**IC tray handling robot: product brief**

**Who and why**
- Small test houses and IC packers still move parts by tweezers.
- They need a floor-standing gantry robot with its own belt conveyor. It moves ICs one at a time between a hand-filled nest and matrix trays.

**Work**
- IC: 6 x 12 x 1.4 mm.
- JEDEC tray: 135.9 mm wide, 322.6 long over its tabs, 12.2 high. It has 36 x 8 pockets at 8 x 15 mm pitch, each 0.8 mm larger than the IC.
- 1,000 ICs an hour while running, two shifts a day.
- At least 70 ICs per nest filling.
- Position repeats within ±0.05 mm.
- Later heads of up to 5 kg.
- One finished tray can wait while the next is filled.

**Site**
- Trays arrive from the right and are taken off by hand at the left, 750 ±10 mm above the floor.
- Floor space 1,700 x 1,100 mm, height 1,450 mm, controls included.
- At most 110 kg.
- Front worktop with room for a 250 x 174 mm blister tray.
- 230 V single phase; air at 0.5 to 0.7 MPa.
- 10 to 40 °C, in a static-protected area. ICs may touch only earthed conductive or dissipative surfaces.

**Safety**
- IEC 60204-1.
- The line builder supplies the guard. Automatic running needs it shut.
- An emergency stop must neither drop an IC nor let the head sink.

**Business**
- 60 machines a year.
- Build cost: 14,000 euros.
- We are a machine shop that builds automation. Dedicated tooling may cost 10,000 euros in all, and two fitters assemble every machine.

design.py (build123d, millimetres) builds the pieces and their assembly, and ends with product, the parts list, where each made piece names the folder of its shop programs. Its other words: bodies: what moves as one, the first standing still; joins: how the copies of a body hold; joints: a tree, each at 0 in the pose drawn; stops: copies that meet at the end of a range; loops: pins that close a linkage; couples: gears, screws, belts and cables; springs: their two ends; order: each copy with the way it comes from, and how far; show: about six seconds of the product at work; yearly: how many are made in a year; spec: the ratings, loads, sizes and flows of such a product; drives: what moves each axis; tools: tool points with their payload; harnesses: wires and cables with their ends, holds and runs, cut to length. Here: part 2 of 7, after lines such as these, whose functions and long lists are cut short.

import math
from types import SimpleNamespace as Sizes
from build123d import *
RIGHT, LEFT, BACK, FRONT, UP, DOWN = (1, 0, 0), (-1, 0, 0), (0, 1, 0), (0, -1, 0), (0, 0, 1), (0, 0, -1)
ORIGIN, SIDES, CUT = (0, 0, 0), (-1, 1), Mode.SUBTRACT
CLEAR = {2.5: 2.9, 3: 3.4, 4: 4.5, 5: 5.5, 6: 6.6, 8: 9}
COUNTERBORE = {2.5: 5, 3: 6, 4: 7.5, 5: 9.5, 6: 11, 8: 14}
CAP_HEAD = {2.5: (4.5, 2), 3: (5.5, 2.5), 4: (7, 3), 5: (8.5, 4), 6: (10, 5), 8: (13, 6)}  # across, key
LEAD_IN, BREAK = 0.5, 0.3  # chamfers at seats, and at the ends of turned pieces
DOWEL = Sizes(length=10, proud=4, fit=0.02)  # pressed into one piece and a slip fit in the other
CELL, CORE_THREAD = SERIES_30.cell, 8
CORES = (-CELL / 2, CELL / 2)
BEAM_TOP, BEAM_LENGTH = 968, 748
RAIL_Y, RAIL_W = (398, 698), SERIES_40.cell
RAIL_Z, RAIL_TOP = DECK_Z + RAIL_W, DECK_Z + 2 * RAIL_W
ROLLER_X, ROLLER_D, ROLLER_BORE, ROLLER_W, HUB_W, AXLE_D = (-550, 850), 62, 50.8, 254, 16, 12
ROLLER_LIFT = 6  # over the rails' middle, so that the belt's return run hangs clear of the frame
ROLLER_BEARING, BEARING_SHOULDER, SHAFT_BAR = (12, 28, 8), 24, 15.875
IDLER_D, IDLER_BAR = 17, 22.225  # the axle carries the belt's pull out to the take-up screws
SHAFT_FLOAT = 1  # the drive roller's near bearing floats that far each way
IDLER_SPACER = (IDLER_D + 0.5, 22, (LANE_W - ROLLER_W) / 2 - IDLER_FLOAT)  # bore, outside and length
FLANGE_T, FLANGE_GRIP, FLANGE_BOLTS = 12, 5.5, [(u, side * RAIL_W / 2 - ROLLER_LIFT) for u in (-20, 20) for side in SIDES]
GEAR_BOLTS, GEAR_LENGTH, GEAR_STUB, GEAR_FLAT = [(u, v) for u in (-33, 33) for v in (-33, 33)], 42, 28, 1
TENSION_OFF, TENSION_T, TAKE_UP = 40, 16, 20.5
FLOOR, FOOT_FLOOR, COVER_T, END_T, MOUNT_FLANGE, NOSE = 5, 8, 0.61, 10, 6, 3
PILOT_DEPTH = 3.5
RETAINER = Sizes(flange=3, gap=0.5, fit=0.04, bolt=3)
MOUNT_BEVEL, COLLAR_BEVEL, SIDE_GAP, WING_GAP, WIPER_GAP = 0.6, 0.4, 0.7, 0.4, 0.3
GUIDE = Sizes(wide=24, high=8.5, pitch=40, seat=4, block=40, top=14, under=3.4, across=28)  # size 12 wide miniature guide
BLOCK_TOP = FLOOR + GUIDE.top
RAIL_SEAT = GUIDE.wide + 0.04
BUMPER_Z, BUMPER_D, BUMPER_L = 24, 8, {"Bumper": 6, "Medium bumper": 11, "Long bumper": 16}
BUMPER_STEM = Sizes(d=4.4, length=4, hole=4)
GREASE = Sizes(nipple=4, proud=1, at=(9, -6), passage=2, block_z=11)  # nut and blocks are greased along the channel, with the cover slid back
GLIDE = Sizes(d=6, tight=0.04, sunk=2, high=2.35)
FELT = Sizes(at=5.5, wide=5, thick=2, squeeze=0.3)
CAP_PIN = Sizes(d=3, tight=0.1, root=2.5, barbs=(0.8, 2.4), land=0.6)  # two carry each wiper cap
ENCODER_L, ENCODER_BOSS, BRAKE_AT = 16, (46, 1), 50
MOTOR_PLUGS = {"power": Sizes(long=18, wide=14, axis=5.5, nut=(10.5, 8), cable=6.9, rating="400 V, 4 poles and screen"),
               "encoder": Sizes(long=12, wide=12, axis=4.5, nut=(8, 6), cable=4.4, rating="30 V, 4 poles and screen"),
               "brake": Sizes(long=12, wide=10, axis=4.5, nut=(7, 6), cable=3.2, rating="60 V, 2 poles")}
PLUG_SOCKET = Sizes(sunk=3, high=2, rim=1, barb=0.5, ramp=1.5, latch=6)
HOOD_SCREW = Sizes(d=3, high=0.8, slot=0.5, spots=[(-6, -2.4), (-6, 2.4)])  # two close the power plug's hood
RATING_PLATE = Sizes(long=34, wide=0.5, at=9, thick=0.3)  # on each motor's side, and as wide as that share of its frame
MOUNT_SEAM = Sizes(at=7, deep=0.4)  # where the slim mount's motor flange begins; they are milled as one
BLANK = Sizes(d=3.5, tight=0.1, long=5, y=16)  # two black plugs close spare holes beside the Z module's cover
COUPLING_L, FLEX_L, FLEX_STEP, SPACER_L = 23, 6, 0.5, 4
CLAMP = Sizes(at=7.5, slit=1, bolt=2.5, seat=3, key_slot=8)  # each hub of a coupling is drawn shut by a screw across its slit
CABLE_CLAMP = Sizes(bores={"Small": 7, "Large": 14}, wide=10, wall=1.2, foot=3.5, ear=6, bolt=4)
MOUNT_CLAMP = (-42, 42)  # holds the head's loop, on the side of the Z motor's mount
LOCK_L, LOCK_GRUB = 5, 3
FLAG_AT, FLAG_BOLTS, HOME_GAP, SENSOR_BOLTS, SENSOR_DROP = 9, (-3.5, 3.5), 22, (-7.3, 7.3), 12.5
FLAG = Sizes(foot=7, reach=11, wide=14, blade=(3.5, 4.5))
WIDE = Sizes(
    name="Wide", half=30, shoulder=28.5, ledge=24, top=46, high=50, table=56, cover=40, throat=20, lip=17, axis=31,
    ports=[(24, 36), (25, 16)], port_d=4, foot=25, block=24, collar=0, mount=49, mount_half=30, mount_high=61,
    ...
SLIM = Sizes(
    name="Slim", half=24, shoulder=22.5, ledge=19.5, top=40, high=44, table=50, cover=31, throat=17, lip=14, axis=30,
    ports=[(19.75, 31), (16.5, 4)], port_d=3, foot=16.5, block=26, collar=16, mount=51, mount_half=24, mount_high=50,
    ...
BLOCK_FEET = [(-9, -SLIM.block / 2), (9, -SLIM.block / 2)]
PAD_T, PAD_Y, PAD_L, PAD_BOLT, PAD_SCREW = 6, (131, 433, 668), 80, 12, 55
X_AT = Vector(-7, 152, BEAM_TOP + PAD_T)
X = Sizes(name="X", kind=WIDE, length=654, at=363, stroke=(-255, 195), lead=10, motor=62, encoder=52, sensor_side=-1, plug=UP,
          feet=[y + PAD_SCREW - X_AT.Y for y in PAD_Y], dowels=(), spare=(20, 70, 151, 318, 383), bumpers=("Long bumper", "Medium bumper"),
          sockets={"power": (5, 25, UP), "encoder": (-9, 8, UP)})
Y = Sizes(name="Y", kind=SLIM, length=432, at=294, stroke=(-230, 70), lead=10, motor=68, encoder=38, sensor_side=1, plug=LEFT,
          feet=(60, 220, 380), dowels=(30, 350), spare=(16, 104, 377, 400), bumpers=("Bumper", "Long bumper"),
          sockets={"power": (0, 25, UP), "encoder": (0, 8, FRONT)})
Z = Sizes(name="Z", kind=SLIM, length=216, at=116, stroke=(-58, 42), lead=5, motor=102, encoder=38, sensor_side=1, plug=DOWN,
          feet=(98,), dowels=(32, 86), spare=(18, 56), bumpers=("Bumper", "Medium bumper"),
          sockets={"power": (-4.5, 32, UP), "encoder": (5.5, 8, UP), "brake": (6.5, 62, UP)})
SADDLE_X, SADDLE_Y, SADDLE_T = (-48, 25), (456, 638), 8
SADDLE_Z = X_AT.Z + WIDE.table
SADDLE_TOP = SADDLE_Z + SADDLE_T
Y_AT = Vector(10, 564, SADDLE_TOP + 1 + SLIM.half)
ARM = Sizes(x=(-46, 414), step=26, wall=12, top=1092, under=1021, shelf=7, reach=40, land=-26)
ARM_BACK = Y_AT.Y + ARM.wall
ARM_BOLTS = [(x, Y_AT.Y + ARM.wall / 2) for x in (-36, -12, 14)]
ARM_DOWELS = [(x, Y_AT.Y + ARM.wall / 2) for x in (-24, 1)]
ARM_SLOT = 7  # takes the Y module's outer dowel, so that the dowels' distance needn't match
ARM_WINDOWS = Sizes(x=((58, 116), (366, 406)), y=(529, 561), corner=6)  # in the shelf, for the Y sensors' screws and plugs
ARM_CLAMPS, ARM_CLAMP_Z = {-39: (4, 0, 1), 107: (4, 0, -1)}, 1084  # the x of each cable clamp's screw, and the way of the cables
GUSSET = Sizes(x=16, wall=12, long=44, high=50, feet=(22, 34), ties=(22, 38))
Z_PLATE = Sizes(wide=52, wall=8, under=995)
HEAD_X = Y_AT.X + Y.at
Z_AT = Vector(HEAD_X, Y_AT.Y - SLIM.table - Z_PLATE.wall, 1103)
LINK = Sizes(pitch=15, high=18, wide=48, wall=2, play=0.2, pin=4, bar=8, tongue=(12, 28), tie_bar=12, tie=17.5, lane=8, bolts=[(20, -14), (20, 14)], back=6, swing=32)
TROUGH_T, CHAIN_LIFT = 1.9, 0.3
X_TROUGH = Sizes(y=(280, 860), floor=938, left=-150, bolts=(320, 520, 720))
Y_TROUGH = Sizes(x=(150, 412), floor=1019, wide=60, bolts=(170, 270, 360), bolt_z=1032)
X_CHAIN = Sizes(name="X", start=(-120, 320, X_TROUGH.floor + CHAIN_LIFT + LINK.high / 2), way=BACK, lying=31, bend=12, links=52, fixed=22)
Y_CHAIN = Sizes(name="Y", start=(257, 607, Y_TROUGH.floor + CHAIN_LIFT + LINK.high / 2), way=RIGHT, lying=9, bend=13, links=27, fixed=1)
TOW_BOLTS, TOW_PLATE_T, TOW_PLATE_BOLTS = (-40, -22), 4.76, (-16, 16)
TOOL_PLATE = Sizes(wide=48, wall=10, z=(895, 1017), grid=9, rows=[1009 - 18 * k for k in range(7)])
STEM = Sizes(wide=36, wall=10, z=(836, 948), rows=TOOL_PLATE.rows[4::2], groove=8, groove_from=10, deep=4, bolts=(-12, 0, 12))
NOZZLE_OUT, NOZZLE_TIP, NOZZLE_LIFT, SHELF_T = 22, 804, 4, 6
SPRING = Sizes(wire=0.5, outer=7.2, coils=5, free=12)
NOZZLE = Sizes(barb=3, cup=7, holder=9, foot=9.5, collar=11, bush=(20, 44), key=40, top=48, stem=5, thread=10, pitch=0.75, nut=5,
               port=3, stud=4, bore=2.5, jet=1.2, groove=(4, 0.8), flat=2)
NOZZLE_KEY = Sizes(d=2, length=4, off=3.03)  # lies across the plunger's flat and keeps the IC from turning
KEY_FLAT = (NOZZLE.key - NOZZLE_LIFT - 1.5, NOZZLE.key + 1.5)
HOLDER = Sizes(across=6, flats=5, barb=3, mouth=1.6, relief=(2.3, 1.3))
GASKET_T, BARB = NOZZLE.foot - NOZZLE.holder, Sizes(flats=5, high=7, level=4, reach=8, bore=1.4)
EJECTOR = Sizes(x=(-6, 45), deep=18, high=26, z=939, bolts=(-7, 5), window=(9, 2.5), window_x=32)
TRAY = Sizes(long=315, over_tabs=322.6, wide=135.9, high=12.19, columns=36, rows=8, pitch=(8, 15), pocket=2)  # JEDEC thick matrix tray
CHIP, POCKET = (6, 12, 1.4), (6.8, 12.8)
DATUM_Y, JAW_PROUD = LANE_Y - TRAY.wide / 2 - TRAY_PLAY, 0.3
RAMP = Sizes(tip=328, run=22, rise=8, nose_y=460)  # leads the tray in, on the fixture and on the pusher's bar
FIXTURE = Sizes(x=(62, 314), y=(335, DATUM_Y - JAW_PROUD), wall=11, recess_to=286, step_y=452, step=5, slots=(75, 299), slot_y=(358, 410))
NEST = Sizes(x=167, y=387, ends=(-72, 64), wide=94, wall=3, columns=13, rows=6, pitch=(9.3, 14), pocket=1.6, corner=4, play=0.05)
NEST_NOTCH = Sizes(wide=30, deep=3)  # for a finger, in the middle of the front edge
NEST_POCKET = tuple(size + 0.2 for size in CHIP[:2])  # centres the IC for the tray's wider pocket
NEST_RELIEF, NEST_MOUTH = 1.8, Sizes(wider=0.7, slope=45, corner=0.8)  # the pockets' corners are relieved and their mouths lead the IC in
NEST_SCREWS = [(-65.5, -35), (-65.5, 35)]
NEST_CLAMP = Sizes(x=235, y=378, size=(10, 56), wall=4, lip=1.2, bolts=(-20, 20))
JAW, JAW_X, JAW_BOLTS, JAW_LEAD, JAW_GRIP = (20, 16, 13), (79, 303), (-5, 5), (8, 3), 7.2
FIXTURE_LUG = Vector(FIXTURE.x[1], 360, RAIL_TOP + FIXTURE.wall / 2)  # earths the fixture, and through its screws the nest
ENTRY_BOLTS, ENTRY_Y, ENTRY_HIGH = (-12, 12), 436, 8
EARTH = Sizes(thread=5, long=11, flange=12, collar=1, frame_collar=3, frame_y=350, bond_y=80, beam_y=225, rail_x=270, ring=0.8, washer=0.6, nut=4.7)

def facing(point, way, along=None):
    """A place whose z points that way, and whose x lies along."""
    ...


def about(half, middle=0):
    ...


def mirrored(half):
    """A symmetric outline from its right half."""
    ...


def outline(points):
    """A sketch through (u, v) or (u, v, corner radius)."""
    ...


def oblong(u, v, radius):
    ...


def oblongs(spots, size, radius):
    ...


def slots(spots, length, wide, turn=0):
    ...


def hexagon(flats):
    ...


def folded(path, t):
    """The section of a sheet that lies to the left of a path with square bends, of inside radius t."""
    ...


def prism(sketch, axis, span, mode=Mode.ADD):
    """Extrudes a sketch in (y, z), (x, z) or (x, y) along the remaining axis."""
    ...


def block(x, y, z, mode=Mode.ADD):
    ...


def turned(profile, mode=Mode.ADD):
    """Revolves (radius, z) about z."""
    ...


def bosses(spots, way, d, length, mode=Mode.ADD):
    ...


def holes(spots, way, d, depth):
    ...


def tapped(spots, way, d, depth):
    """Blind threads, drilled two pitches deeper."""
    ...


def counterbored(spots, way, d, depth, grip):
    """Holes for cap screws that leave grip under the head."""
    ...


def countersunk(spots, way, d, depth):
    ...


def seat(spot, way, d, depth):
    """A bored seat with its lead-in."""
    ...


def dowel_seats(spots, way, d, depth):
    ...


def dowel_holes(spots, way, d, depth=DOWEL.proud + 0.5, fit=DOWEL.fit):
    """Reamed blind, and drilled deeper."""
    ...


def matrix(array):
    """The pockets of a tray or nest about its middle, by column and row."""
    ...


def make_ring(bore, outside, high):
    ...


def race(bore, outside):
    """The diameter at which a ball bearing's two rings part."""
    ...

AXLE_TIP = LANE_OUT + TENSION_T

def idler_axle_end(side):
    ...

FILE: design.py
def make_idler_axle():
    with BuildPart() as axle:
        turned([(0, -AXLE_TIP), *idler_axle_end(-1), *idler_axle_end(1)[::-1], (0, AXLE_TIP)])
        holes([(-IDLER_D, 0, side * (AXLE_TIP - TENSION_T / 2)) for side in SIDES], RIGHT, 6, 2 * IDLER_D)
    return axle.part


def make_idler_spacer():
    """Keeps a bearing in the idler's hub, and the roller off the rail."""
    return make_ring(*IDLER_SPACER)


def bearing_flange(half, middle=0, play=0):
    prism(oblong(about(half), about(half, middle), 6), "z", (0, FLANGE_T))
    holes([ORIGIN], UP, BEARING_SHOULDER, FLANGE_T)
    seat(ORIGIN, UP, ROLLER_BEARING[1], ROLLER_BEARING[2] + 2 * play)  # H7 for a bearing 6001
    counterbored([(u, v, FLANGE_T) for u, v in FLANGE_BOLTS], DOWN, 6, FLANGE_T, FLANGE_GRIP)


def make_bearing_flange():
    with BuildPart() as flange:
        bearing_flange(30, -ROLLER_LIFT, SHAFT_FLOAT)
    return flange.part


def make_gearmotor_flange():
    with BuildPart() as flange:
        bearing_flange(40)
        holes([(u, v, 0) for u, v in GEAR_BOLTS], UP, 5, FLANGE_T)
    return flange.part


def make_tension_block():
    with BuildPart() as anchor:
        prism(oblong(about(8), about(30), 2), "z", (0, TENSION_T))
        counterbored([(0, side * RAIL_W / 2, TENSION_T) for side in SIDES], DOWN, 6, TENSION_T, FLANGE_GRIP)
        holes([(-8, ROLLER_LIFT, TENSION_T / 2)], RIGHT, CLEAR[6], 16)
    return anchor.part


def make_gearmotor_case():
    with BuildPart() as case:
        prism(oblong(about(40), about(40), 6), "z", (0, GEAR_LENGTH))
        turned([(0, GEAR_LENGTH), (39, GEAR_LENGTH), (39, 120, 5), (0, 120)])
        block(about(20), (36, 60), (60, 105))
        holes([ORIGIN], UP, 20.1, 33.05)
        holes([(u, v, 0) for u, v in GEAR_BOLTS], UP, CLEAR[5], GEAR_LENGTH)
    return case.part


def make_gearmotor_sleeve():
    with BuildPart() as sleeve:
        add(make_ring(AXLE_D, 20, 33))
        block((AXLE_D / 2 - GEAR_FLAT, AXLE_D / 2 + 1), about(4), (0, 33))
    return sleeve.part


# ---------------------------------------------------------------- Linear modules
def flank(k):
    """The right half of a module's outside, from the mounting face to the lip."""
    return [(k.half, 0, 1), (k.half, k.ledge), (k.shoulder, k.ledge + 2.5, 7), (k.shoulder, k.top - 5), (k.shoulder - 3.5, k.top)]


def end_section(k):
    return outline(mirrored(flank(k) + [(k.cover / 2, k.high - COVER_T)]))


def housing_section(k):
    return outline(mirrored([(k.mount_half, 0, 1), (k.mount_half, k.mount_high, 3)]))


def ports(k, y):
    return [(side * x, y, z) for x, z in k.ports for side in SIDES]


def rail_holes(axis):
    count = int((axis.length - 20) // GUIDE.pitch) + 1
    return [axis.length / 2 + (n - (count - 1) / 2) * GUIDE.pitch for n in range(count)]


def sensor_places(axis):
    """The limit at the motor end, home, and the far limit. The flag's edge cuts a limit's beam at the end of the stroke, and stays in it as far as the bumpers."""
    first, last = (axis.at + FLAG_AT + end + side * FLAG.wide / 2 for end, side in zip(axis.stroke, SIDES))
    return first, first + HOME_GAP, last


def bolt_square(pcd):
    off = pcd / 2 / math.sqrt(2)
    return [(u * off, v * off) for u in SIDES for v in SIDES]


def motor_bolts(k):
    return bolt_square(k.pcd)


def retainer_bolts(k, y):
    return [(u, y, k.axis + v) for u, v in bolt_square(k.retainer_pcd)]


def bumpers(k, y):
    return [(x, y, BUMPER_Z) for x in about(k.bumper)]


def blanks(k):
    return [(x, BLANK.y, k.top - BLANK.long) for x in about(k.ports[0][0])]


def slider_bolts(k):
    return [(u * GUIDE.across / 2, v * k.slider_holes / 2) for u in SIDES for v in SIDES]


def carriage_bolts(k):
    return [(x, y + side * k.slider_pitch / 2) for x, y in slider_bolts(k) for side in SIDES]


def block_bolt_seat(k):
    return BLOCK_TOP + k.slider_screw - 3.5


def carriage_sizes(k):
    """Half widths of a carriage's foot, body, neck and pads, and the heights of its waist, wings and deck."""
    return Sizes(foot=max(k.throat - SIDE_GAP, 18), body=k.throat - SIDE_GAP, neck=k.lip - SIDE_GAP, pad=k.cover / 2 + SIDE_GAP,
                 waist=k.top - 6.5, wing=k.top + WING_GAP, deck=k.high - 1)


def table_bolts(k):
    return [(side * k.table_x, y) for side in SIDES for y in k.table_rows]


def table_dowels(k):
    return [(side * k.table_x, k.dowel_at) for side in SIDES]


def base_dowels(axis):
    return [(axis.kind.foot, y) for y in axis.dowels]


def glides(k):
    return [(0, y) for y in about(k.wings / 2 + FELT.at)]


def cap_pins(k):
    return [(side * k.table_x, k.top + 4.6) for side in SIDES]


def motor_face(k):
    return -k.block - k.mount


def base_section(k):
    wall = GUIDE.block / 2 + 1
    inside = [(k.lip, k.top), (k.lip, k.top - 1.5), (k.throat, k.top - 5.5), (k.throat, 28), (wall, 24), (wall, FOOT_FLOOR, 0.5),
              (RAIL_SEAT / 2, FOOT_FLOOR), (RAIL_SEAT / 2, FLOOR)]
    return outline(mirrored(flank(k) + inside))


def make_base(axis):
    k = axis.kind
    side, z = axis.sensor_side, k.top - SENSOR_DROP
    with BuildPart() as base:
        prism(base_section(k), "y", (0, axis.length))
        holes([(0, y, 0) for y in rail_holes(axis)], UP, 4, FLOOR)
        tapped([(s * k.foot, y, 0) for y in axis.feet for s in SIDES], UP, 4, FOOT_FLOOR)
        if axis.dowels:
            dowel_seats([(x, y, 0) for x, y in base_dowels(axis)], UP, k.dowel, FOOT_FLOOR)
        tapped(ports(k, 0), BACK, k.port_d, 11.5)
        tapped(ports(k, axis.length), FRONT, k.port_d, 8)
        holes([(0, y + dy, z) for y in sensor_places(axis) for dy in SENSOR_BOLTS], (side, 0, 0), 3, k.half)
        holes([(0, y, z) for y in axis.spare], (-side, 0, 0), 3, k.half)
        if axis is Z:
            holes(blanks(k), UP, BLANK.d, BLANK.long)
    return base.part


def make_x_base():
    return make_base(X)


def make_y_base():
    return make_base(Y)


def make_z_base():
    return make_base(Z)


def make_blanking_plug():
    with BuildPart() as plug:
        bosses([ORIGIN], UP, BLANK.d + BLANK.tight, BLANK.long)
        chamfer(plug.edges().filter_by(GeomType.CIRCLE), BREAK)
    return plug.part


def cover_bolts(axis):
    return [(side * axis.kind.cover_bolt, y) for y in (-END_T / 2, axis.length + END_T / 2) for side in SIDES]


def make_cover(axis):
    k = axis.kind
    with BuildPart() as cover:
        prism(oblong(about(k.cover / 2), (k.collar - k.block + 0.3, axis.length + END_T), 1), "z", (0, COVER_T))
        holes([(x, y, 0) for x, y in cover_bolts(axis)], UP, CLEAR[3], COVER_T)
    return cover.part


def make_x_cover():
    return make_cover(X)


def make_y_cover():
    return make_cover(Y)


def make_z_cover():
    return make_cover(Z)


def rail_section(play=0):
    half = GUIDE.wide / 2 + play
    return outline(mirrored([(half, 0), (half, 4.4), (half - 1.2, 5.4), (half - 1.2, 6), (half, 7), (half, GUIDE.high + play)]))


def make_guide_rail(axis):
    with BuildPart() as rail:
        prism(rail_section(), "y", (1, axis.length - 1))
        counterbored([(0, y, GUIDE.high) for y in rail_holes(axis)], DOWN, 4, GUIDE.high, GUIDE.seat)
    return rail.part


def make_guide_block(k):
    with BuildPart() as slider:
        block(about(GUIDE.block / 2), about(k.slider / 2 - 7), (GUIDE.under, GUIDE.top))
        block(about(GUIDE.block / 2 - 0.4), about(k.slider / 2), (GUIDE.under, GUIDE.top - 0.5))
        prism(rail_section(0.04), "y", about(k.slider), CUT)
        holes([(x, y, GUIDE.top) for x, y in slider_bolts(k)], DOWN, 3, 4.5)
        for side in SIDES:
            holes([(0, side * k.slider / 2, GREASE.block_z)], (0, -side, 0), GREASE.passage, 3)  # oil holes
    return slider.part


def carriage(k, flag_side):
    """The wings pass out under the cover's edges and rise beside it."""
    c, end = carriage_sizes(k), -k.carriage / 2
    wing, deck = c.wing, c.deck
    foot = [(c.foot, BLOCK_TOP)] + [(c.foot, block_bolt_seat(k)), (c.body, block_bolt_seat(k))] * (c.foot > c.body)
    with BuildPart() as slide:
        prism(outline(mirrored(foot + [(c.body, c.waist), (c.neck, c.waist), (c.neck, deck)])), "y", about(k.carriage / 2))
        prism(outline(mirrored([(k.half, wing), (k.half, k.table), (c.pad, k.table), (c.pad, deck)])), "y", about(k.wings / 2))
        holes([(0, end, k.axis)], BACK, k.passage, k.carriage)
        seat((0, end, k.axis), BACK, k.nut, k.nut_l + 1)
        tapped([(side * k.nut_pcd / 2, end, k.axis) for side in SIDES], BACK, k.nut_bolt, k.flange_t + 1.5)
        counterbored([(x, y, k.table) for x, y in carriage_bolts(k)], DOWN, 3, k.table - BLOCK_TOP, block_bolt_seat(k) - BLOCK_TOP)
        holes([(x, y, k.table) for x, y in table_bolts(k)], DOWN, k.table_bolt, k.table - wing)
        dowel_seats([(x, y, k.table) for x, y in table_dowels(k)], DOWN, k.dowel, k.table - wing)
        holes([(x, y, deck) for x, y in glides(k)], DOWN, GLIDE.d, GLIDE.sunk)
        for side in SIDES:
            dowel_holes([(x, side * k.wings / 2, z) for x, z in cap_pins(k)], (0, -side, 0), CAP_PIN.d, DOWEL.length - DOWEL.proud, -DOWEL.fit)
        tapped([(flag_side * k.half, FLAG_AT + y, k.top + 6) for y in FLAG_BOLTS], (-flag_side, 0, 0), 2.5, 4.5)
    return slide.part


def make_wide_carriage():
    return carriage(WIDE, X.sensor_side)


def make_slim_carriage():
    return carriage(SLIM, Y.sensor_side)


def make_cover_glide():
    """Carries the cover over the carriage."""
    with BuildPart() as glide:
        bosses([ORIGIN], UP, GLIDE.d + 2 * GLIDE.tight, GLIDE.high)
        chamfer(glide.edges().filter_by(GeomType.CIRCLE), BREAK)
    return glide.part


def felt_outline(k, more=0):
    return slots([(0, FELT.at)], k.cover - 1 + more, FELT.wide + more)


def felt_wiper(k):
    with BuildPart() as felt:
        prism(felt_outline(k, 0.3), "z", (0, FELT.thick))
    return felt.part


def make_wide_felt():
    return felt_wiper(WIDE)


def make_slim_felt():
    return felt_wiper(SLIM)


def cap_slope(k):
    """The tip and the knee of a wiper cap's roof, as (y, z)."""
    return (k.cap, k.high + 2), (round(k.cap * 0.4), k.table - 0.5)


def wiper_cap(k):
    """The sloping cap at each end of a carriage, whose felt wipes the cover."""
    low, (tip, knee) = k.top + WING_GAP, cap_slope(k)
    with BuildPart() as cap:
        prism(outline([(0, low), (k.cap, low), tip, knee, (0, knee[1])]), "x", about(k.half))
        prism(outline(mirrored([(k.half, 0), (k.half, knee[0]), (k.half - k.taper, k.cap, 2)])), "z", (low, k.table), Mode.INTERSECT)
        block(about(k.cover / 2 + 0.5), (0, k.cap), (low, k.high + WIPER_GAP), CUT)
        prism(felt_outline(k), "z", (low, k.high + FELT.thick - FELT.squeeze), CUT)
        holes([(x, 0, z) for x, z in cap_pins(k)], BACK, CAP_PIN.d - CAP_PIN.tight, DOWEL.proud + 0.5)
    return cap.part


def make_wide_wiper_cap():
    return wiper_cap(WIDE)


def make_slim_wiper_cap():
    return wiper_cap(SLIM)


def bearing_block(k):
    """The drive end plate, with the seat of the two angular contact bearings."""
    bore, outside, wide = k.bearing
    with BuildPart() as plate:
        prism(end_section(k), "y", (-k.block, 0))
        if k.collar:
            prism(housing_section(k), "y", (-k.block, k.collar - k.block))
            chamfer(plate.faces().sort_by(Axis.Y)[0].edges(), COLLAR_BEVEL)
            tapped([(x, y, 0) for x, y in BLOCK_FEET], UP, 4, 9)
        holes([(0, -k.block, k.axis)], BACK, k.abutment, k.block)
        seat((0, -k.block, k.axis), BACK, outside, NOSE + 2 * wide)  # H7 for two bearings to ISO 15
        holes(ports(k, 0), FRONT, CLEAR[k.port_d], k.block)
        tapped(retainer_bolts(k, -k.block), BACK, RETAINER.bolt, 7.5)
        holes(bumpers(k, 0), FRONT, BUMPER_STEM.hole, BUMPER_STEM.length + 1)
        tapped([(side * k.cover_bolt, -END_T / 2, k.high - COVER_T) for side in SIDES], DOWN, 3, 5.5)
    return plate.part


def make_wide_bearing_block():
    return bearing_block(WIDE)


def make_slim_bearing_block():
    return bearing_block(SLIM)


RETAINER_L = RETAINER.flange + RETAINER.gap + NOSE


def retainer_profile(k):
    """Nose and rim as (radius, height), from the nose's tip to the outer face."""
    nose, rim = (k.bearing[1] - RETAINER.fit) / 2, (k.retainer - RETAINER.fit) / 2
    return [(nose - BREAK, RETAINER_L), (nose, RETAINER_L - BREAK), (nose, RETAINER.flange), (rim, RETAINER.flange), (rim, BREAK), (rim - BREAK, 0)]


def bearing_retainer(k):
    """Clamps the thrust bearings in their seat; its rim centres the motor mount."""
    with BuildPart() as retainer:
        turned([(k.abutment / 2, RETAINER_L), *retainer_profile(k), (k.abutment / 2, 0)])
        holes([(u, v, 0) for u, v in bolt_square(k.retainer_pcd)], UP, CLEAR[RETAINER.bolt], RETAINER.flange)
    return retainer.part


def make_wide_retainer():
    return bearing_retainer(WIDE)


def make_slim_retainer():
    return bearing_retainer(SLIM)


def end_plate(k):
    with BuildPart() as plate:
        prism(end_section(k), "y", (0, END_T))
        seat((0, 0, k.axis), BACK, k.floating[1], END_T - 1.5)  # H7 for a bearing to ISO 15, which floats in it
        holes(ports(k, 0), BACK, CLEAR[k.port_d], END_T)
        holes(bumpers(k, 0), BACK, BUMPER_STEM.hole, BUMPER_STEM.length + 1)
        tapped([(side * k.cover_bolt, END_T / 2, k.high - COVER_T) for side in SIDES], DOWN, 3, 5.5)
    return plate.part


def make_wide_end_plate():
    return end_plate(WIDE)


def make_slim_end_plate():
    return end_plate(SLIM)


def coupling_middle(k):
    return motor_face(k) + k.shaft_l + 0.5


HATCH_T, HATCH_BOLTS = 0.91, [(-WIDE.block - 5, 6), (-WIDE.block - 5, 26)]


def motor_mount(k):
    """Houses the coupling; its bore centres on the bearings' retainer, and is cut in line with the motor's pilot."""
    face = motor_face(k)
    with BuildPart() as mount:
        prism(housing_section(k), "y", (face, -k.block))
        chamfer(mount.faces().sort_by(Axis.Y)[0].edges(), MOUNT_BEVEL)
        seat((0, -k.block, k.axis), FRONT, k.retainer, k.mount)
        seat((0, face, k.axis), BACK, k.pilot, PILOT_DEPTH)  # servo flange: pilot and bolt circle of the frame size
        tapped([(u, face, k.axis + v) for u, v in motor_bolts(k)], BACK, k.motor_bolt, k.motor_flange + 2)
        counterbored(ports(k, face), BACK, k.port_d, k.mount, MOUNT_FLANGE)
        reach = about(CLAMP.at + 3, coupling_middle(k))
        if k.access == DOWN:
            prism(oblong(about(CLAMP.key_slot / 2, k.clamp), reach, 3.5), "z", (0, k.axis), CUT)  # key slot
            tapped([(k.mount_half, *MOUNT_CLAMP)], LEFT, CABLE_CLAMP.bolt, 7.5)
            seam, deep = face + MOUNT_SEAM.at, MOUNT_SEAM.deep
            prism(outline([(seam - deep, k.mount_high), (seam, k.mount_high - deep), (seam + deep, k.mount_high)]), "x", about(k.mount_half), CUT)
        else:
            prism(oblong(reach, about(CLAMP.key_slot / 2, k.axis + k.clamp), 3.5), "x", (0, k.mount_half), CUT)  # key slot
            tapped([(k.mount_half, y, z) for y, z in HATCH_BOLTS], LEFT, 3, 6)
    return mount.part


def make_wide_motor_mount():
    return motor_mount(WIDE)


def make_slim_motor_mount():
    return motor_mount(SLIM)


def make_coupling_hatch():
    with BuildPart() as hatch:
        prism(oblong((motor_face(WIDE) + 8, -WIDE.block), (1, WIDE.mount_high - 3), 1), "x", (0, HATCH_T))
        holes([(0, y, z) for y, z in HATCH_BOLTS], RIGHT, CLEAR[3], HATCH_T)
    return hatch.part


def lock_face(k):
    return NOSE - k.block - SPACER_L


def make_ball_screw(axis):
    """Rolled, with machined journals; z is the module's y. Its ball track is left off"""
    k = axis.kind
    tip, thread_end, shoulder, far = coupling_middle(k) + 0.5, lock_face(k) - LOCK_L - 0.5, NOSE - k.block + 2 * k.bearing[2], axis.length + 0.5
    neck = race(*k.floating[:2])
    with BuildPart() as screw:
        groove = far + k.floating[2]
        turned([(0, tip), (k.stub / 2, tip), (k.stub / 2, thread_end), (k.journal / 2, thread_end), (k.journal / 2, shoulder),
                (neck / 2, shoulder), (neck / 2, shoulder + 2), (k.screw / 2, shoulder + 2), (k.screw / 2, far - 2), (neck / 2, far - 2), (neck / 2, far),
                (k.journal / 2, far), (k.journal / 2, groove), (k.clip / 2, groove), (k.clip / 2, groove + 0.75),
                (k.journal / 2, groove + 0.75), (k.journal / 2, groove + 2), (0, groove + 2)])
    return screw.part


def make_ball_nut(k):
    with BuildPart() as nut:
        bosses([ORIGIN], DOWN, k.flange, k.flange_t)
        block(about(k.flange), about(k.nut / 2), (-k.flange_t, 0), Mode.INTERSECT)
        bosses([ORIGIN], UP, k.nut - 0.04, k.nut_l)
        holes([(0, 0, -k.flange_t)], UP, k.screw + 0.1, k.nut_l + k.flange_t)
        holes([(side * k.nut_pcd / 2, 0, 0) for side in SIDES], DOWN, CLEAR[k.nut_bolt], k.flange_t)
        holes([(*GREASE.at, -k.flange_t)], UP, GREASE.nipple, GREASE.nipple)
        holes([(0, 0, GREASE.nipple - k.flange_t - 0.5)], (*GREASE.at, 0), GREASE.passage, math.hypot(*GREASE.at))
    return nut.part


def make_lock_nut(k):
    """Preloads the thrust bearings; a set screw keeps it from turning."""
    across, flats = k.lock
    with BuildPart() as nut:
        add(make_ring(k.journal, across, LOCK_L))
        block(about(across), about(flats / 2), (0, LOCK_L), Mode.INTERSECT)
        holes([(0, 0, LOCK_L / 2)], RIGHT, 3, across)
    return nut.part


def clamp_seats(k):
    return [(CLAMP.seat, -k.clamp, z) for z in about(CLAMP.at)]


def make_coupling(k):
    """Two clamp hubs; the flexing element between them is drawn as a plain ring"""
    with BuildPart() as hub:
        Cylinder(k.coupling / 2 - FLEX_STEP, FLEX_L)
        for side, bore in zip(SIDES, (k.shaft, k.stub)):
            bosses([(0, 0, side * FLEX_L / 2)], (0, 0, side), k.coupling, (COUPLING_L - FLEX_L) / 2)
            holes([ORIGIN], (0, 0, side), bore, COUPLING_L)
            block(about(CLAMP.slit / 2), (-k.coupling, 0), (side * FLEX_L / 2, side * COUPLING_L), CUT)
        holes([(0, 0, -FLEX_L / 2)], UP, k.shaft + 2 * FLEX_STEP, FLEX_L)
        holes(clamp_seats(k), RIGHT, COUNTERBORE[CLAMP.bolt], k.coupling)
        holes(clamp_seats(k), LEFT, CLEAR[CLAMP.bolt], CLAMP.seat)
        holes(clamp_seats(k), LEFT, CLAMP.bolt, k.coupling)
    return hub.part


def spacer_sizes(k):
    """Bore, outside and length of the ring between the lock nut and the bearings' inner rings."""
    return k.journal + 0.1, race(*k.bearing[:2]) - 0.5, SPACER_L


def make_wide_spacer():
    return make_ring(*spacer_sizes(WIDE))


def make_slim_spacer():
    return make_ring(*spacer_sizes(SLIM))


def make_bumper(length):
    r, tip = BUMPER_STEM.d / 2, -BUMPER_STEM.length
    with BuildPart() as bumper:
        turned([(0, tip), (r - BREAK, tip), (r, tip + 1), (r, 0), (BUMPER_D / 2, 0), (BUMPER_D / 2, length, 1), (0, length)])
    return bumper.part


def make_motor_plug(use):
    """Latches into its socket on the motor's side at z = 0, and the cable leaves along x; its contacts are left off"""
    p, s = MOTOR_PLUGS[use], PLUG_SOCKET
    with BuildPart() as plug:
        prism(outline(mirrored([(p.wide / 2, -s.sunk), (p.wide / 2, 2 * p.axis, 3)])), "x", about(p.long / 2))
        prism(outline(mirrored([(p.wide / 2, -s.ramp), (p.wide / 2 + s.barb, 0)])), "x", about(s.latch / 2))
        bosses([(p.long / 2, 0, p.axis)], RIGHT, *p.nut)
        if use == "power":
            bosses([(*spot, 2 * p.axis) for spot in HOOD_SCREW.spots], UP, HOOD_SCREW.d, HOOD_SCREW.high)
            with Locations(*[(*spot, 2 * p.axis + HOOD_SCREW.high) for spot in HOOD_SCREW.spots]):
                Box(HOOD_SCREW.d + 1, HOOD_SCREW.slot, HOOD_SCREW.high, mode=CUT)
    return plug.part


def motor_sockets(axis):
    return {use: facing((axis.kind.frame / 2, across, along - axis.motor), RIGHT, way) for use, (across, along, way) in axis.sockets.items()}


def make_motor_case(axis):
    """A servo motor behind its flange at z = 0, with its sockets toward x."""
    k, back = axis.kind, -axis.motor
    half, cap, s, plate = k.frame / 2, back + ENCODER_L, PLUG_SOCKET, RATING_PLATE
    notch = motor_bolts(k)[-1][0] - CAP_HEAD[k.motor_bolt][0] / 2 - 0.4
    quarter = [(half, -notch, 1), (half, notch, 1), (notch, notch, 0.08 * k.frame)]
    fluted = [(*tuple(Vector(u, v).rotate(Axis.Z, turn))[:2], r) for turn in (0, 90, 180, 270) for u, v, r in quarter]
    with BuildPart() as case:
        block(about(axis.encoder / 2), about(axis.encoder / 2), (back, cap))
        chamfer(case.edges().filter_by(Axis.Z), round(0.2 * axis.encoder))
        chamfer(case.faces().sort_by(Axis.Z)[0].edges(), 1.5)
        prism(outline(fluted), "z", (back, cap), Mode.INTERSECT)
        prism(outline(fluted), "z", (cap, 0))
        for seam in (cap, -BRAKE_AT) if axis is Z else (cap,):
            block(about(half), about(half), about(0.3, seam), CUT)
            bosses([(0, 0, seam - 0.3)], UP, axis.encoder - 2, 0.6)
        prism(oblong(about(half), about(half), 0.06 * k.frame), "z", (-k.motor_flange, 0))
        bosses([ORIGIN], UP, k.pilot - 0.04, 3)
        block(about(plate.wide * half), (half, half + plate.thick), (-plate.at - plate.long, -plate.at))
        if k is WIDE:
            turned([(0, back), (ENCODER_BOSS[0] / 2, back), (ENCODER_BOSS[0] / 2 - ENCODER_BOSS[1], back - ENCODER_BOSS[1]), (0, back - ENCODER_BOSS[1])])
        for use, place in motor_sockets(axis).items():
            p = MOTOR_PLUGS[use]
            extrude(place * Pos(0, 0, s.high) * oblong(about(p.long / 2 + s.rim), about(p.wide / 2 + s.rim), s.rim), amount=-3 * s.sunk)
        for use, place in motor_sockets(axis).items():
            add(place * make_motor_plug(use), mode=CUT)
        holes([(u, v, 0) for u, v in motor_bolts(k)], DOWN, CLEAR[k.motor_bolt], k.motor_flange)
        holes([(0, 0, 3)], DOWN, k.shaft + 0.1, 33)
    return case.part


def make_motor_shaft(k):
    with BuildPart() as shaft:
        bosses([(0, 0, -29.9)], UP, k.shaft, 29.9 + k.shaft_l)
    return shaft.part


def make_limit_sensor():
    """A slotted light barrier; z stands off the module's side, x points to the cover."""
    with BuildPart() as sensor:
        prism(oblong((-3.5, 5.5), about(10.5), 1), "z", (0, 2))
        block((-3.5, 12), about(4.3), (0, 10.5))
        block((5.5, 12), about(5), (3.5, 7.5), CUT)
        holes([(0, y, 0) for y in SENSOR_BOLTS], UP, 3.2, 2)
    return sensor.part


def make_sensor_lamp():
    with BuildPart() as lamp:
        prism(oblong((4.3, 10), (2, 10), 1.5), "x", (3.2, 5.5))
    return lamp.part


def make_sensor_flag():
    """z stands off the carriage's side, x points to its table."""
    f = FLAG
    with BuildPart() as flag:
        block((-f.reach, f.foot / 2), about(f.wide / 2), (0, f.blade[1]))
        block((-f.reach, -f.foot / 2), about(f.wide / 2), (0, f.blade[0]), CUT)
        holes([(0, v, 0) for v in FLAG_BOLTS], UP, CLEAR[2.5], f.blade[1])
    return flag.part


# ---------------------------------------------------------------- Axis adapters
def make_module_pad():
    with BuildPart() as pad:
        prism(oblong((X_AT.X - WIDE.half - 2, CELL), (0, PAD_L), 1), "z", (0, PAD_T))
        holes([(x, PAD_BOLT, 0) for x in CORES], UP, 6, PAD_T)
        countersunk([(X_AT.X + side * WIDE.foot, PAD_SCREW, 0) for side in SIDES], UP, 4, PAD_T)
    return pad.part


def chain_angles(chain, travel=0):
    """How far each link is turned up from the trough when the axis has moved by travel."""
    lying = chain.lying + travel / 2 / LINK.pitch
    return [min(max(180 / chain.bend * (n - lying + 0.5), 0), 180) for n in range(chain.links)]


def chain_pins(chain):
    """The place of each pin in the product, from the fixed end to the moving one."""
    pins = [Vector(chain.start)]
    for angle in map(math.radians, chain_angles(chain)):
        pins.append(pins[-1] + (Vector(chain.way) * math.cos(angle) + Vector(UP) * math.sin(angle)) * LINK.pitch)
    return pins


X_TOW, Y_TOW = (chain_pins(c)[-1] - Vector(c.way) * LINK.bolts[0][0] - Vector(UP) * LINK.high / 2 for c in (X_CHAIN, Y_CHAIN))
SADDLE_AT = Vector(X_AT.X, X_AT.Y + X.at, SADDLE_Z)
GUSSET_FEET = [(GUSSET.x, ARM_BACK + y) for y in GUSSET.feet]


def make_saddle():
    """Carries the arm on the X carriage; its origin is the middle of that carriage."""
    x0, y0, _ = SADDLE_AT
    with BuildPart() as saddle:
        prism(oblong([x - x0 for x in SADDLE_X], [y - y0 for y in SADDLE_Y], 2), "z", (0, SADDLE_T))
        countersunk([(x, y, SADDLE_T) for x, y in table_bolts(WIDE)], DOWN, 5, SADDLE_T)
        countersunk([(x - x0, y - y0, 0) for x, y in ARM_BOLTS], UP, 6, SADDLE_T)
        countersunk([(x - x0, y - y0, 0) for x, y in GUSSET_FEET], UP, 4, SADDLE_T)
        holes([(x - x0, X_TOW.Y - y0, 0) for x in TOW_BOLTS], UP, 4, SADDLE_T)
        dowel_holes([(x, y, 0) for x, y in table_dowels(WIDE)], UP, WIDE.dowel)
        dowel_seats([(x - x0, y - y0, 0) for x, y in ARM_DOWELS], UP, WIDE.dowel, SADDLE_T)
    return saddle.part


def module_feet(axis):
    """The mounting threads of a slim module, across and along."""
    return BLOCK_FEET + [(side * SLIM.foot, y) for y in axis.feet for side in SIDES]


def arm_section():
    top, under = ARM.top - Y_AT.Z, ARM.under - Y_AT.Z
    # The module's seat stands out from the wall, to be milled
    return outline([(0, top), (0, ARM.land), (1, ARM.land - 1), (1, under + ARM.shelf, 2), (-ARM.reach, under + ARM.shelf, 0.5), (-ARM.reach, under, 0.5),
                    (ARM.wall, under, 0.5), (ARM.wall, top, 0.5)])


def make_arm_beam():
    """An angle behind and under the Y module; its origin is that of the module."""
    x0, y0, z0 = Y_AT
    with BuildPart() as arm:
        prism(arm_section(), "x", [x - x0 for x in ARM.x])
        block((ARM.x[0] - x0, ARM.step - x0), (-ARM.reach, ARM.wall), (ARM.under - z0, SADDLE_TOP - z0), CUT)
        (across, inner), (_, outer) = base_dowels(Y)
        dowel_holes([(inner, 0, -across)], BACK, SLIM.dowel, ARM.wall)
        prism(slots([(outer, -across)], ARM_SLOT, SLIM.dowel + DOWEL.fit), "y", (0, ARM.wall), CUT)
        dowel_holes([(x - x0, ARM.wall / 2, SADDLE_TOP - z0) for x, _ in ARM_DOWELS], UP, WIDE.dowel)
        counterbored([(along, ARM.wall, -across) for across, along in module_feet(Y)], FRONT, 4, ARM.wall, 5)
        tapped([(x - x0, ARM.wall / 2, SADDLE_TOP - z0) for x, _ in ARM_BOLTS], UP, 6, 14)
        holes([(GUSSET.x - x0, 0, SADDLE_TOP + z - z0) for z in GUSSET.ties], BACK, 4, ARM.wall)
        holes([(x - x0, 0, Y_TROUGH.bolt_z - z0) for x in Y_TROUGH.bolts], BACK, 4, ARM.wall)
        holes([(x - x0, 0, ARM_CLAMP_Z - z0) for x in ARM_CLAMPS], BACK, CABLE_CLAMP.bolt, ARM.wall)
        for window in ARM_WINDOWS.x:
            prism(oblong([x - x0 for x in window], [y - y0 for y in ARM_WINDOWS.y], ARM_WINDOWS.corner), "z", (ARM.under - z0, 0), CUT)
    return arm.part


def make_arm_gusset():
    g = GUSSET
    with BuildPart() as gusset:
        prism(outline([(0, 0), (g.long, 0), (g.long, 12), (10, g.high), (0, g.high)]), "x", about(g.wall / 2))
        tapped([(0, y, 0) for y in g.feet], UP, 4, 9.5)
        counterbored([(0, g.long, z) for z in g.ties], FRONT, 4, g.long, 8)
    return gusset.part


Z_PLATE_TOP = Y_TOW.Z - TOW_PLATE_T


def make_z_adapter():
    """Between the Y carriage and the back of the Z module; its origin is the middle of that carriage."""
    p, top = Z_PLATE, Z_PLATE_TOP - Y_AT.Z
    with BuildPart() as plate:
        block(about(p.wide / 2), (-p.wall, 0), (p.under - Y_AT.Z, top))
        counterbored([(along, -p.wall, across) for across, along in table_bolts(SLIM)], BACK, 4, p.wall, 3.5)
        holes([(across, 0, Z_AT.Z - along - Y_AT.Z) for across, along in module_feet(Z)], FRONT, CLEAR[4], p.wall)
        tapped([(x, -p.wall / 2, top) for x in TOW_PLATE_BOLTS], DOWN, 4, 9)
        dowel_holes([(along, 0, -across) for across, along in table_dowels(SLIM)], FRONT, SLIM.dowel, p.wall)
        dowel_holes([(-across, 0, Z_AT.Z - along - Y_AT.Z) for across, along in base_dowels(Z)], FRONT, SLIM.dowel, p.wall)
    return plate.part

# ---------------------------------------------------------------- Energy chains
def cheeks(span, pin, layer):
    """A pair of side plates from a round end at pin over span; layer 0 is the outer pair, 1 the inner."""
    outer = LINK.wide / 2 - layer * (LINK.wall + LINK.play)
    for side in SIDES:
        block(span, (side * outer, side * (outer - LINK.wall)), about(LINK.high / 2))
        bosses([(pin, side * outer, 0)], (0, -side, 0), LINK.high, LINK.wall)


def eyes(pin):
    """Makes room for the neighbour's inner plates and pins."""
    inner = LINK.wide / 2 - LINK.wall
    for side in SIDES:
        holes([(pin, side * inner, 0)], (0, -side, 0), LINK.high + 0.6, LINK.wall + 2 * LINK.play)
    holes([(pin, -LINK.wide / 2, 0)], BACK, LINK.pin + LINK.play, LINK.wide)


def pins(pin):
    """Makes room for the neighbour's outer plates, and sets the pins that they turn on."""
    for side in SIDES:
        holes([(pin, side * LINK.wide / 2, 0)], (0, -side, 0), LINK.high + 0.6, LINK.wall + LINK.play)
        bosses([(pin, side * LINK.wide / 2, 0)], (0, -side, 0), LINK.pin, LINK.wall + LINK.play)


def make_chain_link():
    bar = about(LINK.bar / 2, LINK.pitch / 2)
    with BuildPart() as link:
        for side in SIDES:
            block(bar, about(LINK.wide / 2), (side * LINK.high / 2, side * (LINK.high / 2 - LINK.wall)))
        cheeks((0, bar[1]), 0, 0)
        cheeks((bar[0], LINK.pitch), LINK.pitch, 1)
        eyes(0)
        pins(LINK.pitch)
    return link.part


def tongue(lift):
    floor = -LINK.high / 2
    block([-x for x in LINK.tongue], about(LINK.wide / 2), (floor - lift, floor + LINK.wall))
    holes([(-x, y, floor - lift) for x, y in LINK.bolts], UP, CLEAR[4], 2 * LINK.wall)
    block(about(2, -LINK.tie_bar), about(LINK.wide / 2 - 1), (-floor - LINK.wall, -floor))
    for lane in (-LINK.lane, 0, LINK.lane):
        block((-LINK.tie_bar - 8, -LINK.tie_bar), about(1.5, lane), (-floor - LINK.wall, -floor))  # comb for the cable ties


def make_chain_anchor():
    with BuildPart() as anchor:
        tongue(CHAIN_LIFT)
        cheeks((-LINK.tongue[1], 0), 0, 1)
        pins(0)
    return anchor.part


def make_chain_tow_end():
    with BuildPart() as end:
        tongue(0)
        cheeks((-LINK.tongue[1], 0), 0, 0)
        eyes(0)
    return end.part


def make_x_trough():
    """Bolted to the beam's left slot; its origin is on that face at the height of the floor."""
    t, left = X_TROUGH, X_TROUGH.left + CELL
    slot = BEAM_TOP - CELL / 2 - t.floor
    with BuildPart() as trough:
        prism(folded([(-TROUGH_T, slot + 11), (-TROUGH_T, 0), (left + TROUGH_T, 0), (left + TROUGH_T, 10)], TROUGH_T), "y", (0, t.y[1] - t.y[0]))
        holes([(0, y - t.y[0], slot) for y in t.bolts], LEFT, CLEAR[6], TROUGH_T)
        holes([(X_CHAIN.start[0] + CELL + v, X_CHAIN.start[1] - u - t.y[0], 0) for u, v in LINK.bolts], DOWN, CLEAR[4], TROUGH_T)
    return trough.part


def make_y_trough():
    t = Y_TROUGH
    with BuildPart() as trough:
        prism(folded([(0, 20), (0, -TROUGH_T), (t.wide, -TROUGH_T), (t.wide, 12)], TROUGH_T), "x", (0, t.x[1] - t.x[0]))
        holes([(x - t.x[0], 0, t.bolt_z - t.floor) for x in t.bolts], BACK, CLEAR[4], TROUGH_T)
        holes([(Y_CHAIN.start[0] - u - t.x[0], Y_CHAIN.start[1] + v - ARM_BACK, 0) for u, v in LINK.bolts], DOWN, CLEAR[4], TROUGH_T)
    return trough.part


def make_x_tow_arm():
    high = X_TOW.Z - SADDLE_TOP
    with BuildPart() as arm:
        prism(oblong((-LINK.wide / 2, TOW_BOLTS[1] + 8 - X_TOW.X), about(8), 2), "z", (-high, 0))
        holes([(v, 0, 0) for _, v in LINK.bolts], DOWN, 4, high)
        counterbored([(x - X_TOW.X, 0, 0) for x in TOW_BOLTS], DOWN, 4, high, 5)
    return arm.part


def make_y_tow_plate():
    """Reaches from the top of the Z adapter over the arm to the chain."""
    x, y = Y_TOW.X - HEAD_X, Y_TOW.Y - Z_AT.Y
    with BuildPart() as plate:
        prism(outline([(-22, 0.3, 2), (22, 0.3, 2), (22, 30, 5), (x + 8, 60, 5), (x + 8, y + 24, 2), (-22, y + 24, 2)]), "z", (0, TOW_PLATE_T))
        holes([(u, Z_PLATE.wall / 2, 0) for u in TOW_PLATE_BOLTS], UP, CLEAR[4], TOW_PLATE_T)
        holes([(x, y + v, 0) for _, v in LINK.bolts], UP, 4, TOW_PLATE_T)
    return plate.part


# ---------------------------------------------------------------- Head
TOOL_Z = Z_AT.Z - Z.at


def make_tool_plate():
    """Its origin is the middle of the Z carriage; two rows of threads set the stem's height."""
    p = TOOL_PLATE
    span = [z - TOOL_Z for z in p.z]
    with BuildPart() as plate:
        prism(oblong(about(p.wide / 2), span, 2), "y", (-p.wall, 0))
        for side in SIDES:
            block(about(2.5, side * p.grid), (-p.wall, 1 - p.wall), span, CUT)
        holes([(side * p.grid, 0, z - TOOL_Z) for z in p.rows for side in SIDES], FRONT, 4, p.wall)
        holes([(x, 0, z) for x, z in table_bolts(SLIM)], FRONT, CLEAR[4], p.wall)
        dowel_holes([(-across, 0, -along) for across, along in table_dowels(SLIM)], FRONT, SLIM.dowel)
    return plate.part


def make_head_stem():
    s, high = STEM, STEM.z[1] - STEM.z[0]
    with BuildPart() as stem:
        block(about(s.wide / 2), (-s.wall, 0), (0, high))
        for side in SIDES:
            prism(oblong(about(s.groove / 2, side * TOOL_PLATE.grid), (s.groove_from, high + 10), 3.5), "y", (-s.wall, s.deep - s.wall), CUT)
        holes([(side * TOOL_PLATE.grid, 0, z - s.z[0]) for z in s.rows for side in SIDES], FRONT, CLEAR[4], s.wall)
        holes([(0, 0, EJECTOR.z + z - s.z[0]) for z in EJECTOR.bolts], FRONT, 3, s.wall)
        tapped([(x, -s.wall / 2, 0) for x in s.bolts], UP, 3, 7)
    return stem.part


def make_nozzle_shelf():
    with BuildPart() as shelf:
        prism(oblong(about(STEM.wide / 2), (-NOZZLE_OUT - 11, 0), 3), "z", (-SHELF_T, 0))
        holes([(0, -NOZZLE_OUT, 0)], DOWN, NOZZLE.thread + 0.2, SHELF_T)
        holes([(x, -STEM.wall / 2, 0) for x in STEM.bolts], DOWN, CLEAR[3], SHELF_T)
    return shelf.part


def make_nozzle_bush():
    n = NOZZLE
    with BuildPart() as bush:
        add(make_ring(n.stem, n.thread, n.bush[1] - n.bush[0]))
        chamfer(bush.edges().filter_by(GeomType.CIRCLE).group_by(SortBy.RADIUS)[-1], LEAD_IN)
        dowel_seats([(NOZZLE_KEY.off, -n.thread / 2, n.key - n.bush[0])], BACK, NOZZLE_KEY.d, n.thread)
    return bush.part


def plunger_profile():
    """Stem, stop and spring seat, as (radius, height) from the top."""
    n, r, stop = NOZZLE, NOZZLE.stem / 2 - 0.02, NOZZLE.bush[0] - NOZZLE_LIFT
    return [(r - BREAK, n.top), (r, n.top - BREAK), (r, stop), (2.9, stop), (2.9, n.collar), (4, n.collar), (4, n.foot)]


def make_nozzle_plunger():
    """Hollow, with a port at each end; its origin is the cup's lip."""
    n, (root, wide) = NOZZLE, NOZZLE.groove
    with BuildPart() as plunger:
        turned([(n.bore / 2, n.top), *plunger_profile(), (n.bore / 2, n.foot)])
        turned([(root / 2, n.bush[1]), (n.stem, n.bush[1]), (n.stem, n.bush[1] + wide), (root / 2, n.bush[1] + wide)], CUT)
        holes([(0, 0, n.foot)], UP, n.port, n.stud + 1)
        holes([(0, 0, n.top)], DOWN, n.port, n.stud + 1)
        block((n.flat, n.stem), about(n.stem), KEY_FLAT, CUT)
    return plunger.part


def make_cup_holder():
    """Screws into the plunger, and is changed with the cup for another size of IC."""
    n, h, (root, wide) = NOZZLE, HOLDER, HOLDER.relief
    top = n.holder + n.stud
    with BuildPart() as holder:
        turned([(n.jet / 2, n.barb), (h.barb / 2 - BREAK, n.barb), (h.barb / 2, n.barb + BREAK), (h.barb / 2, n.cup), (h.across / 2, n.cup),
                (h.across / 2, n.holder), (root / 2, n.holder), (root / 2, n.holder + wide), (n.port / 2, n.holder + wide),
                (n.port / 2, top - BREAK), (n.port / 2 - BREAK, top), (n.jet / 2, top)])
        holes([(0, 0, n.barb)], UP, h.mouth, n.cup - n.barb)
        block(about(h.flats / 2), about(h.across), (0, top), Mode.INTERSECT)
    return holder.part


def make_barb_fitting():
    """An elbow whose barb points along x."""
    b = BARB
    with BuildPart() as fitting:
        bosses([ORIGIN], DOWN, NOZZLE.port, NOZZLE.stud)
        prism(hexagon(b.flats), "z", (0, b.high))
        barb = outline([(0, 0), (b.reach, 0), (b.reach, 1.2), (b.reach - 3, 1.7), (b.reach - 3, 1.3), (0, 1.3)])
        revolve(Pos(0, 0, b.level) * barb, Axis((0, 0, b.level), RIGHT))
        holes([(0, 0, -NOZZLE.stud)], UP, b.bore + 0.2, NOZZLE.stud + b.level + 1)
        holes([(0, 0, b.level)], RIGHT, b.bore, b.reach)
    return fitting.part


def make_nozzle_spring():
    return make_ring(SPRING.outer - 2 * SPRING.wire, SPRING.outer, NOZZLE.bush[0] - NOZZLE.collar)


def make_suction_cup():
    with BuildPart() as cup:
        turned([(2.2, 0), (2.5, 0), (1.6, 2), (3, 3), (3, NOZZLE.cup), (1.35, NOZZLE.cup), (1.35, NOZZLE.barb), (0.7, NOZZLE.barb), (0.7, 1.6)])
    return cup.part


EJECTOR_PORTS = [(EJECTOR.x[0], -EJECTOR.deep / 2, z) for z in (6, -6)]


def make_ejector():
    e = EJECTOR
    with BuildPart() as ejector:
        prism(oblong((-e.deep, 0), about(e.high / 2), 1.5), "x", e.x)
        block(e.x, about(2, -e.deep / 2), (e.high / 2 - 1.5, e.high / 2), CUT)
        counterbored([(0, -e.deep, z) for z in e.bolts], BACK, 3, e.deep, 14)
        holes(EJECTOR_PORTS, RIGHT, 5, 4)
        holes([(e.x[1], -e.deep / 2, 0)], LEFT, 10, 3)
        bosses([(11, -e.deep, 0)], FRONT, 8, 2)
        prism(slots([(e.window_x, 0)], *e.window), "y", (-e.deep, 1 - e.deep), CUT)
    return ejector.part


# ---------------------------------------------------------------- Tray station
def make_ic_tray():
    t = TRAY
    x, y = t.long / 2, t.wide / 2
    with BuildPart() as tray:
        prism(outline([(-x + 3, -y), (x, -y, 2), (x, y, 2), (-x, y, 2), (-x, -y + 3)]), "z", (0, t.high))
        block(about(t.over_tabs / 2), about(46), (t.high - 5, t.high - 2.5))
        block(about(x - 2), about(y - 2), (0, t.high - 4), CUT)
        with Locations((0, 0, t.high)), GridLocations(*t.pitch, t.columns, t.rows):
            add(Solid.make_box(*POCKET, t.pocket, Plane((-POCKET[0] / 2, -POCKET[1] / 2, -t.pocket))), clean=False, mode=CUT)
    return tray.part


def make_ic():
    with BuildPart() as chip:
        block(about(CHIP[0] / 2), about(CHIP[1] / 2), (0, CHIP[2]))
    return chip.part


FIXTURE_AT = Vector(sum(FIXTURE.x) / 2, RAIL_Y[0], RAIL_TOP)


def make_fixture_plate():
    """Bolted through two slots to the near rail; the jaws on its rear edge are the tray's datum."""
    f, r, (x0, y0, _) = FIXTURE, RAMP, FIXTURE_AT
    x, y, tip, nose = [v - x0 for v in f.x], [v - y0 for v in f.y], r.tip - x0, r.nose_y - y0
    with BuildPart() as plate:
        prism(outline([(x[0], y[0], 3), (x[1], y[0], 3), (x[1], nose, 7), (tip, nose, 2), (tip, y[1] - r.rise, 2), (tip - r.run, y[1]), (x[0], y[1], 3)]), "z", (0, f.wall))
        block((x[0], tip), (f.step_y - y0, y[1]), (f.step, f.wall), CUT)
        recess = oblong((NEST.x + NEST.ends[0] - NEST.play, f.recess_to), (f.y[0] - 2 * NEST.corner, NEST.y + NEST.wide / 2 + NEST.play), NEST.corner)
        prism(Pos(-x0, -y0) * recess, "z", (f.wall - NEST.wall, f.wall), CUT)
        prism(slots([(u - x0, sum(f.slot_y) / 2 - y0) for u in f.slots], f.slot_y[1] - f.slot_y[0], CLEAR[6], 90), "z", (0, f.wall), CUT)
        holes([(NEST.x + u - x0, NEST.y + v - y0, 0) for u, v in NEST_SCREWS], UP, 3, f.wall)
        holes([(NEST_CLAMP.x - x0, NEST_CLAMP.y + v - y0, 0) for v in NEST_CLAMP.bolts], UP, 3, f.wall)
        holes([(jaw + u - x0, DATUM_Y - JAW[1] / 2 - y0, 0) for jaw in JAW_X for u in JAW_BOLTS], UP, 3, f.wall)
        tapped([(x[1], ENTRY_Y + v - y0, ENTRY_HIGH) for v in ENTRY_BOLTS], LEFT, 3, 6)
        tapped([FIXTURE_LUG - FIXTURE_AT], LEFT, EARTH.thread, 7.5)
    return plate.part


NEST_LEAD_IN = NEST_MOUTH.wider / math.tan(math.radians(NEST_MOUTH.slope))


def nest_pocket_outline():
    """The cutter runs out sideways at each corner, so that a square-cornered IC lies anywhere in the pocket."""
    with BuildSketch() as sketch:
        Rectangle(*NEST_POCKET)
        add(slots([(0, y) for y in about((NEST_POCKET[1] - NEST_RELIEF) / 2)], NEST_POCKET[0] + NEST_RELIEF, NEST_RELIEF))
    return sketch.sketch


def nest_throat():
    """Where the lead-in meets the pocket's walls."""
    return oblongs([(0, 0)], NEST_POCKET, NEST_MOUTH.corner)


def make_nest():
    n, m = NEST, NEST_MOUTH
    with BuildPart() as pocket:
        extrude(oblongs([(0, 0)], [size + 2 * m.wider for size in NEST_POCKET], m.corner + m.wider), amount=-NEST_LEAD_IN, taper=m.slope)
        prism(nest_pocket_outline(), "z", (-n.pocket, 0))
    with BuildPart() as nest:
        prism(oblong(n.ends, about(n.wide / 2), n.corner), "z", (0, n.wall))
        prism(oblong(about(NEST_NOTCH.wide / 2, sum(n.ends) / 2), (-n.wide, NEST_NOTCH.deep - n.wide / 2), n.corner), "z", (0, n.wall), CUT)
        countersunk([(u, v, n.wall) for u, v in NEST_SCREWS], DOWN, 3, n.wall)
        with Locations(*[(x, y, n.wall) for x, y in matrix(n).values()]):
            add(pocket.part, clean=False, mode=CUT)
    return nest.part


def make_nest_clamp():
    """Stands in the fixture's recess, with a lip over the nest's end."""
    c = NEST_CLAMP
    with BuildPart() as clamp:
        prism(oblongs([(0, 0)], c.size, 2), "z", (-NEST.wall, c.wall))
        block(about(c.lip, -c.size[0] / 2), about(c.size[1] / 2), (-NEST.wall, 0), CUT)
        holes([(0, v, c.wall) for v in c.bolts], DOWN, CLEAR[3], c.wall + NEST.wall)
    return clamp.part


def make_tray_jaw():
    """Bears on the tray's side with its +y face; both ends lead in."""
    x, y = JAW[0] / 2, JAW[1] / 2
    with BuildPart() as jaw:
        prism(outline(mirrored([(x, -y), (x, y - JAW_LEAD[1]), (x - JAW_LEAD[0], y)])), "z", (0, JAW[2]))
        counterbored([(u, 0, JAW[2]) for u in JAW_BOLTS], DOWN, 3, JAW[2], JAW_GRIP)
    return jaw.part


def make_entry_sensor():
    with BuildPart() as sensor:
        prism(oblong((0, 12), (-18, 32), 1.5), "z", (-2.8, 4.5))
        holes([(6, 32, 0.5)], FRONT, 4, 0.5)  # its lens looks over the fixture's ramp
        holes([(0, v, 0) for v in ENTRY_BOLTS], RIGHT, 3.2, 12)
    return sensor.part
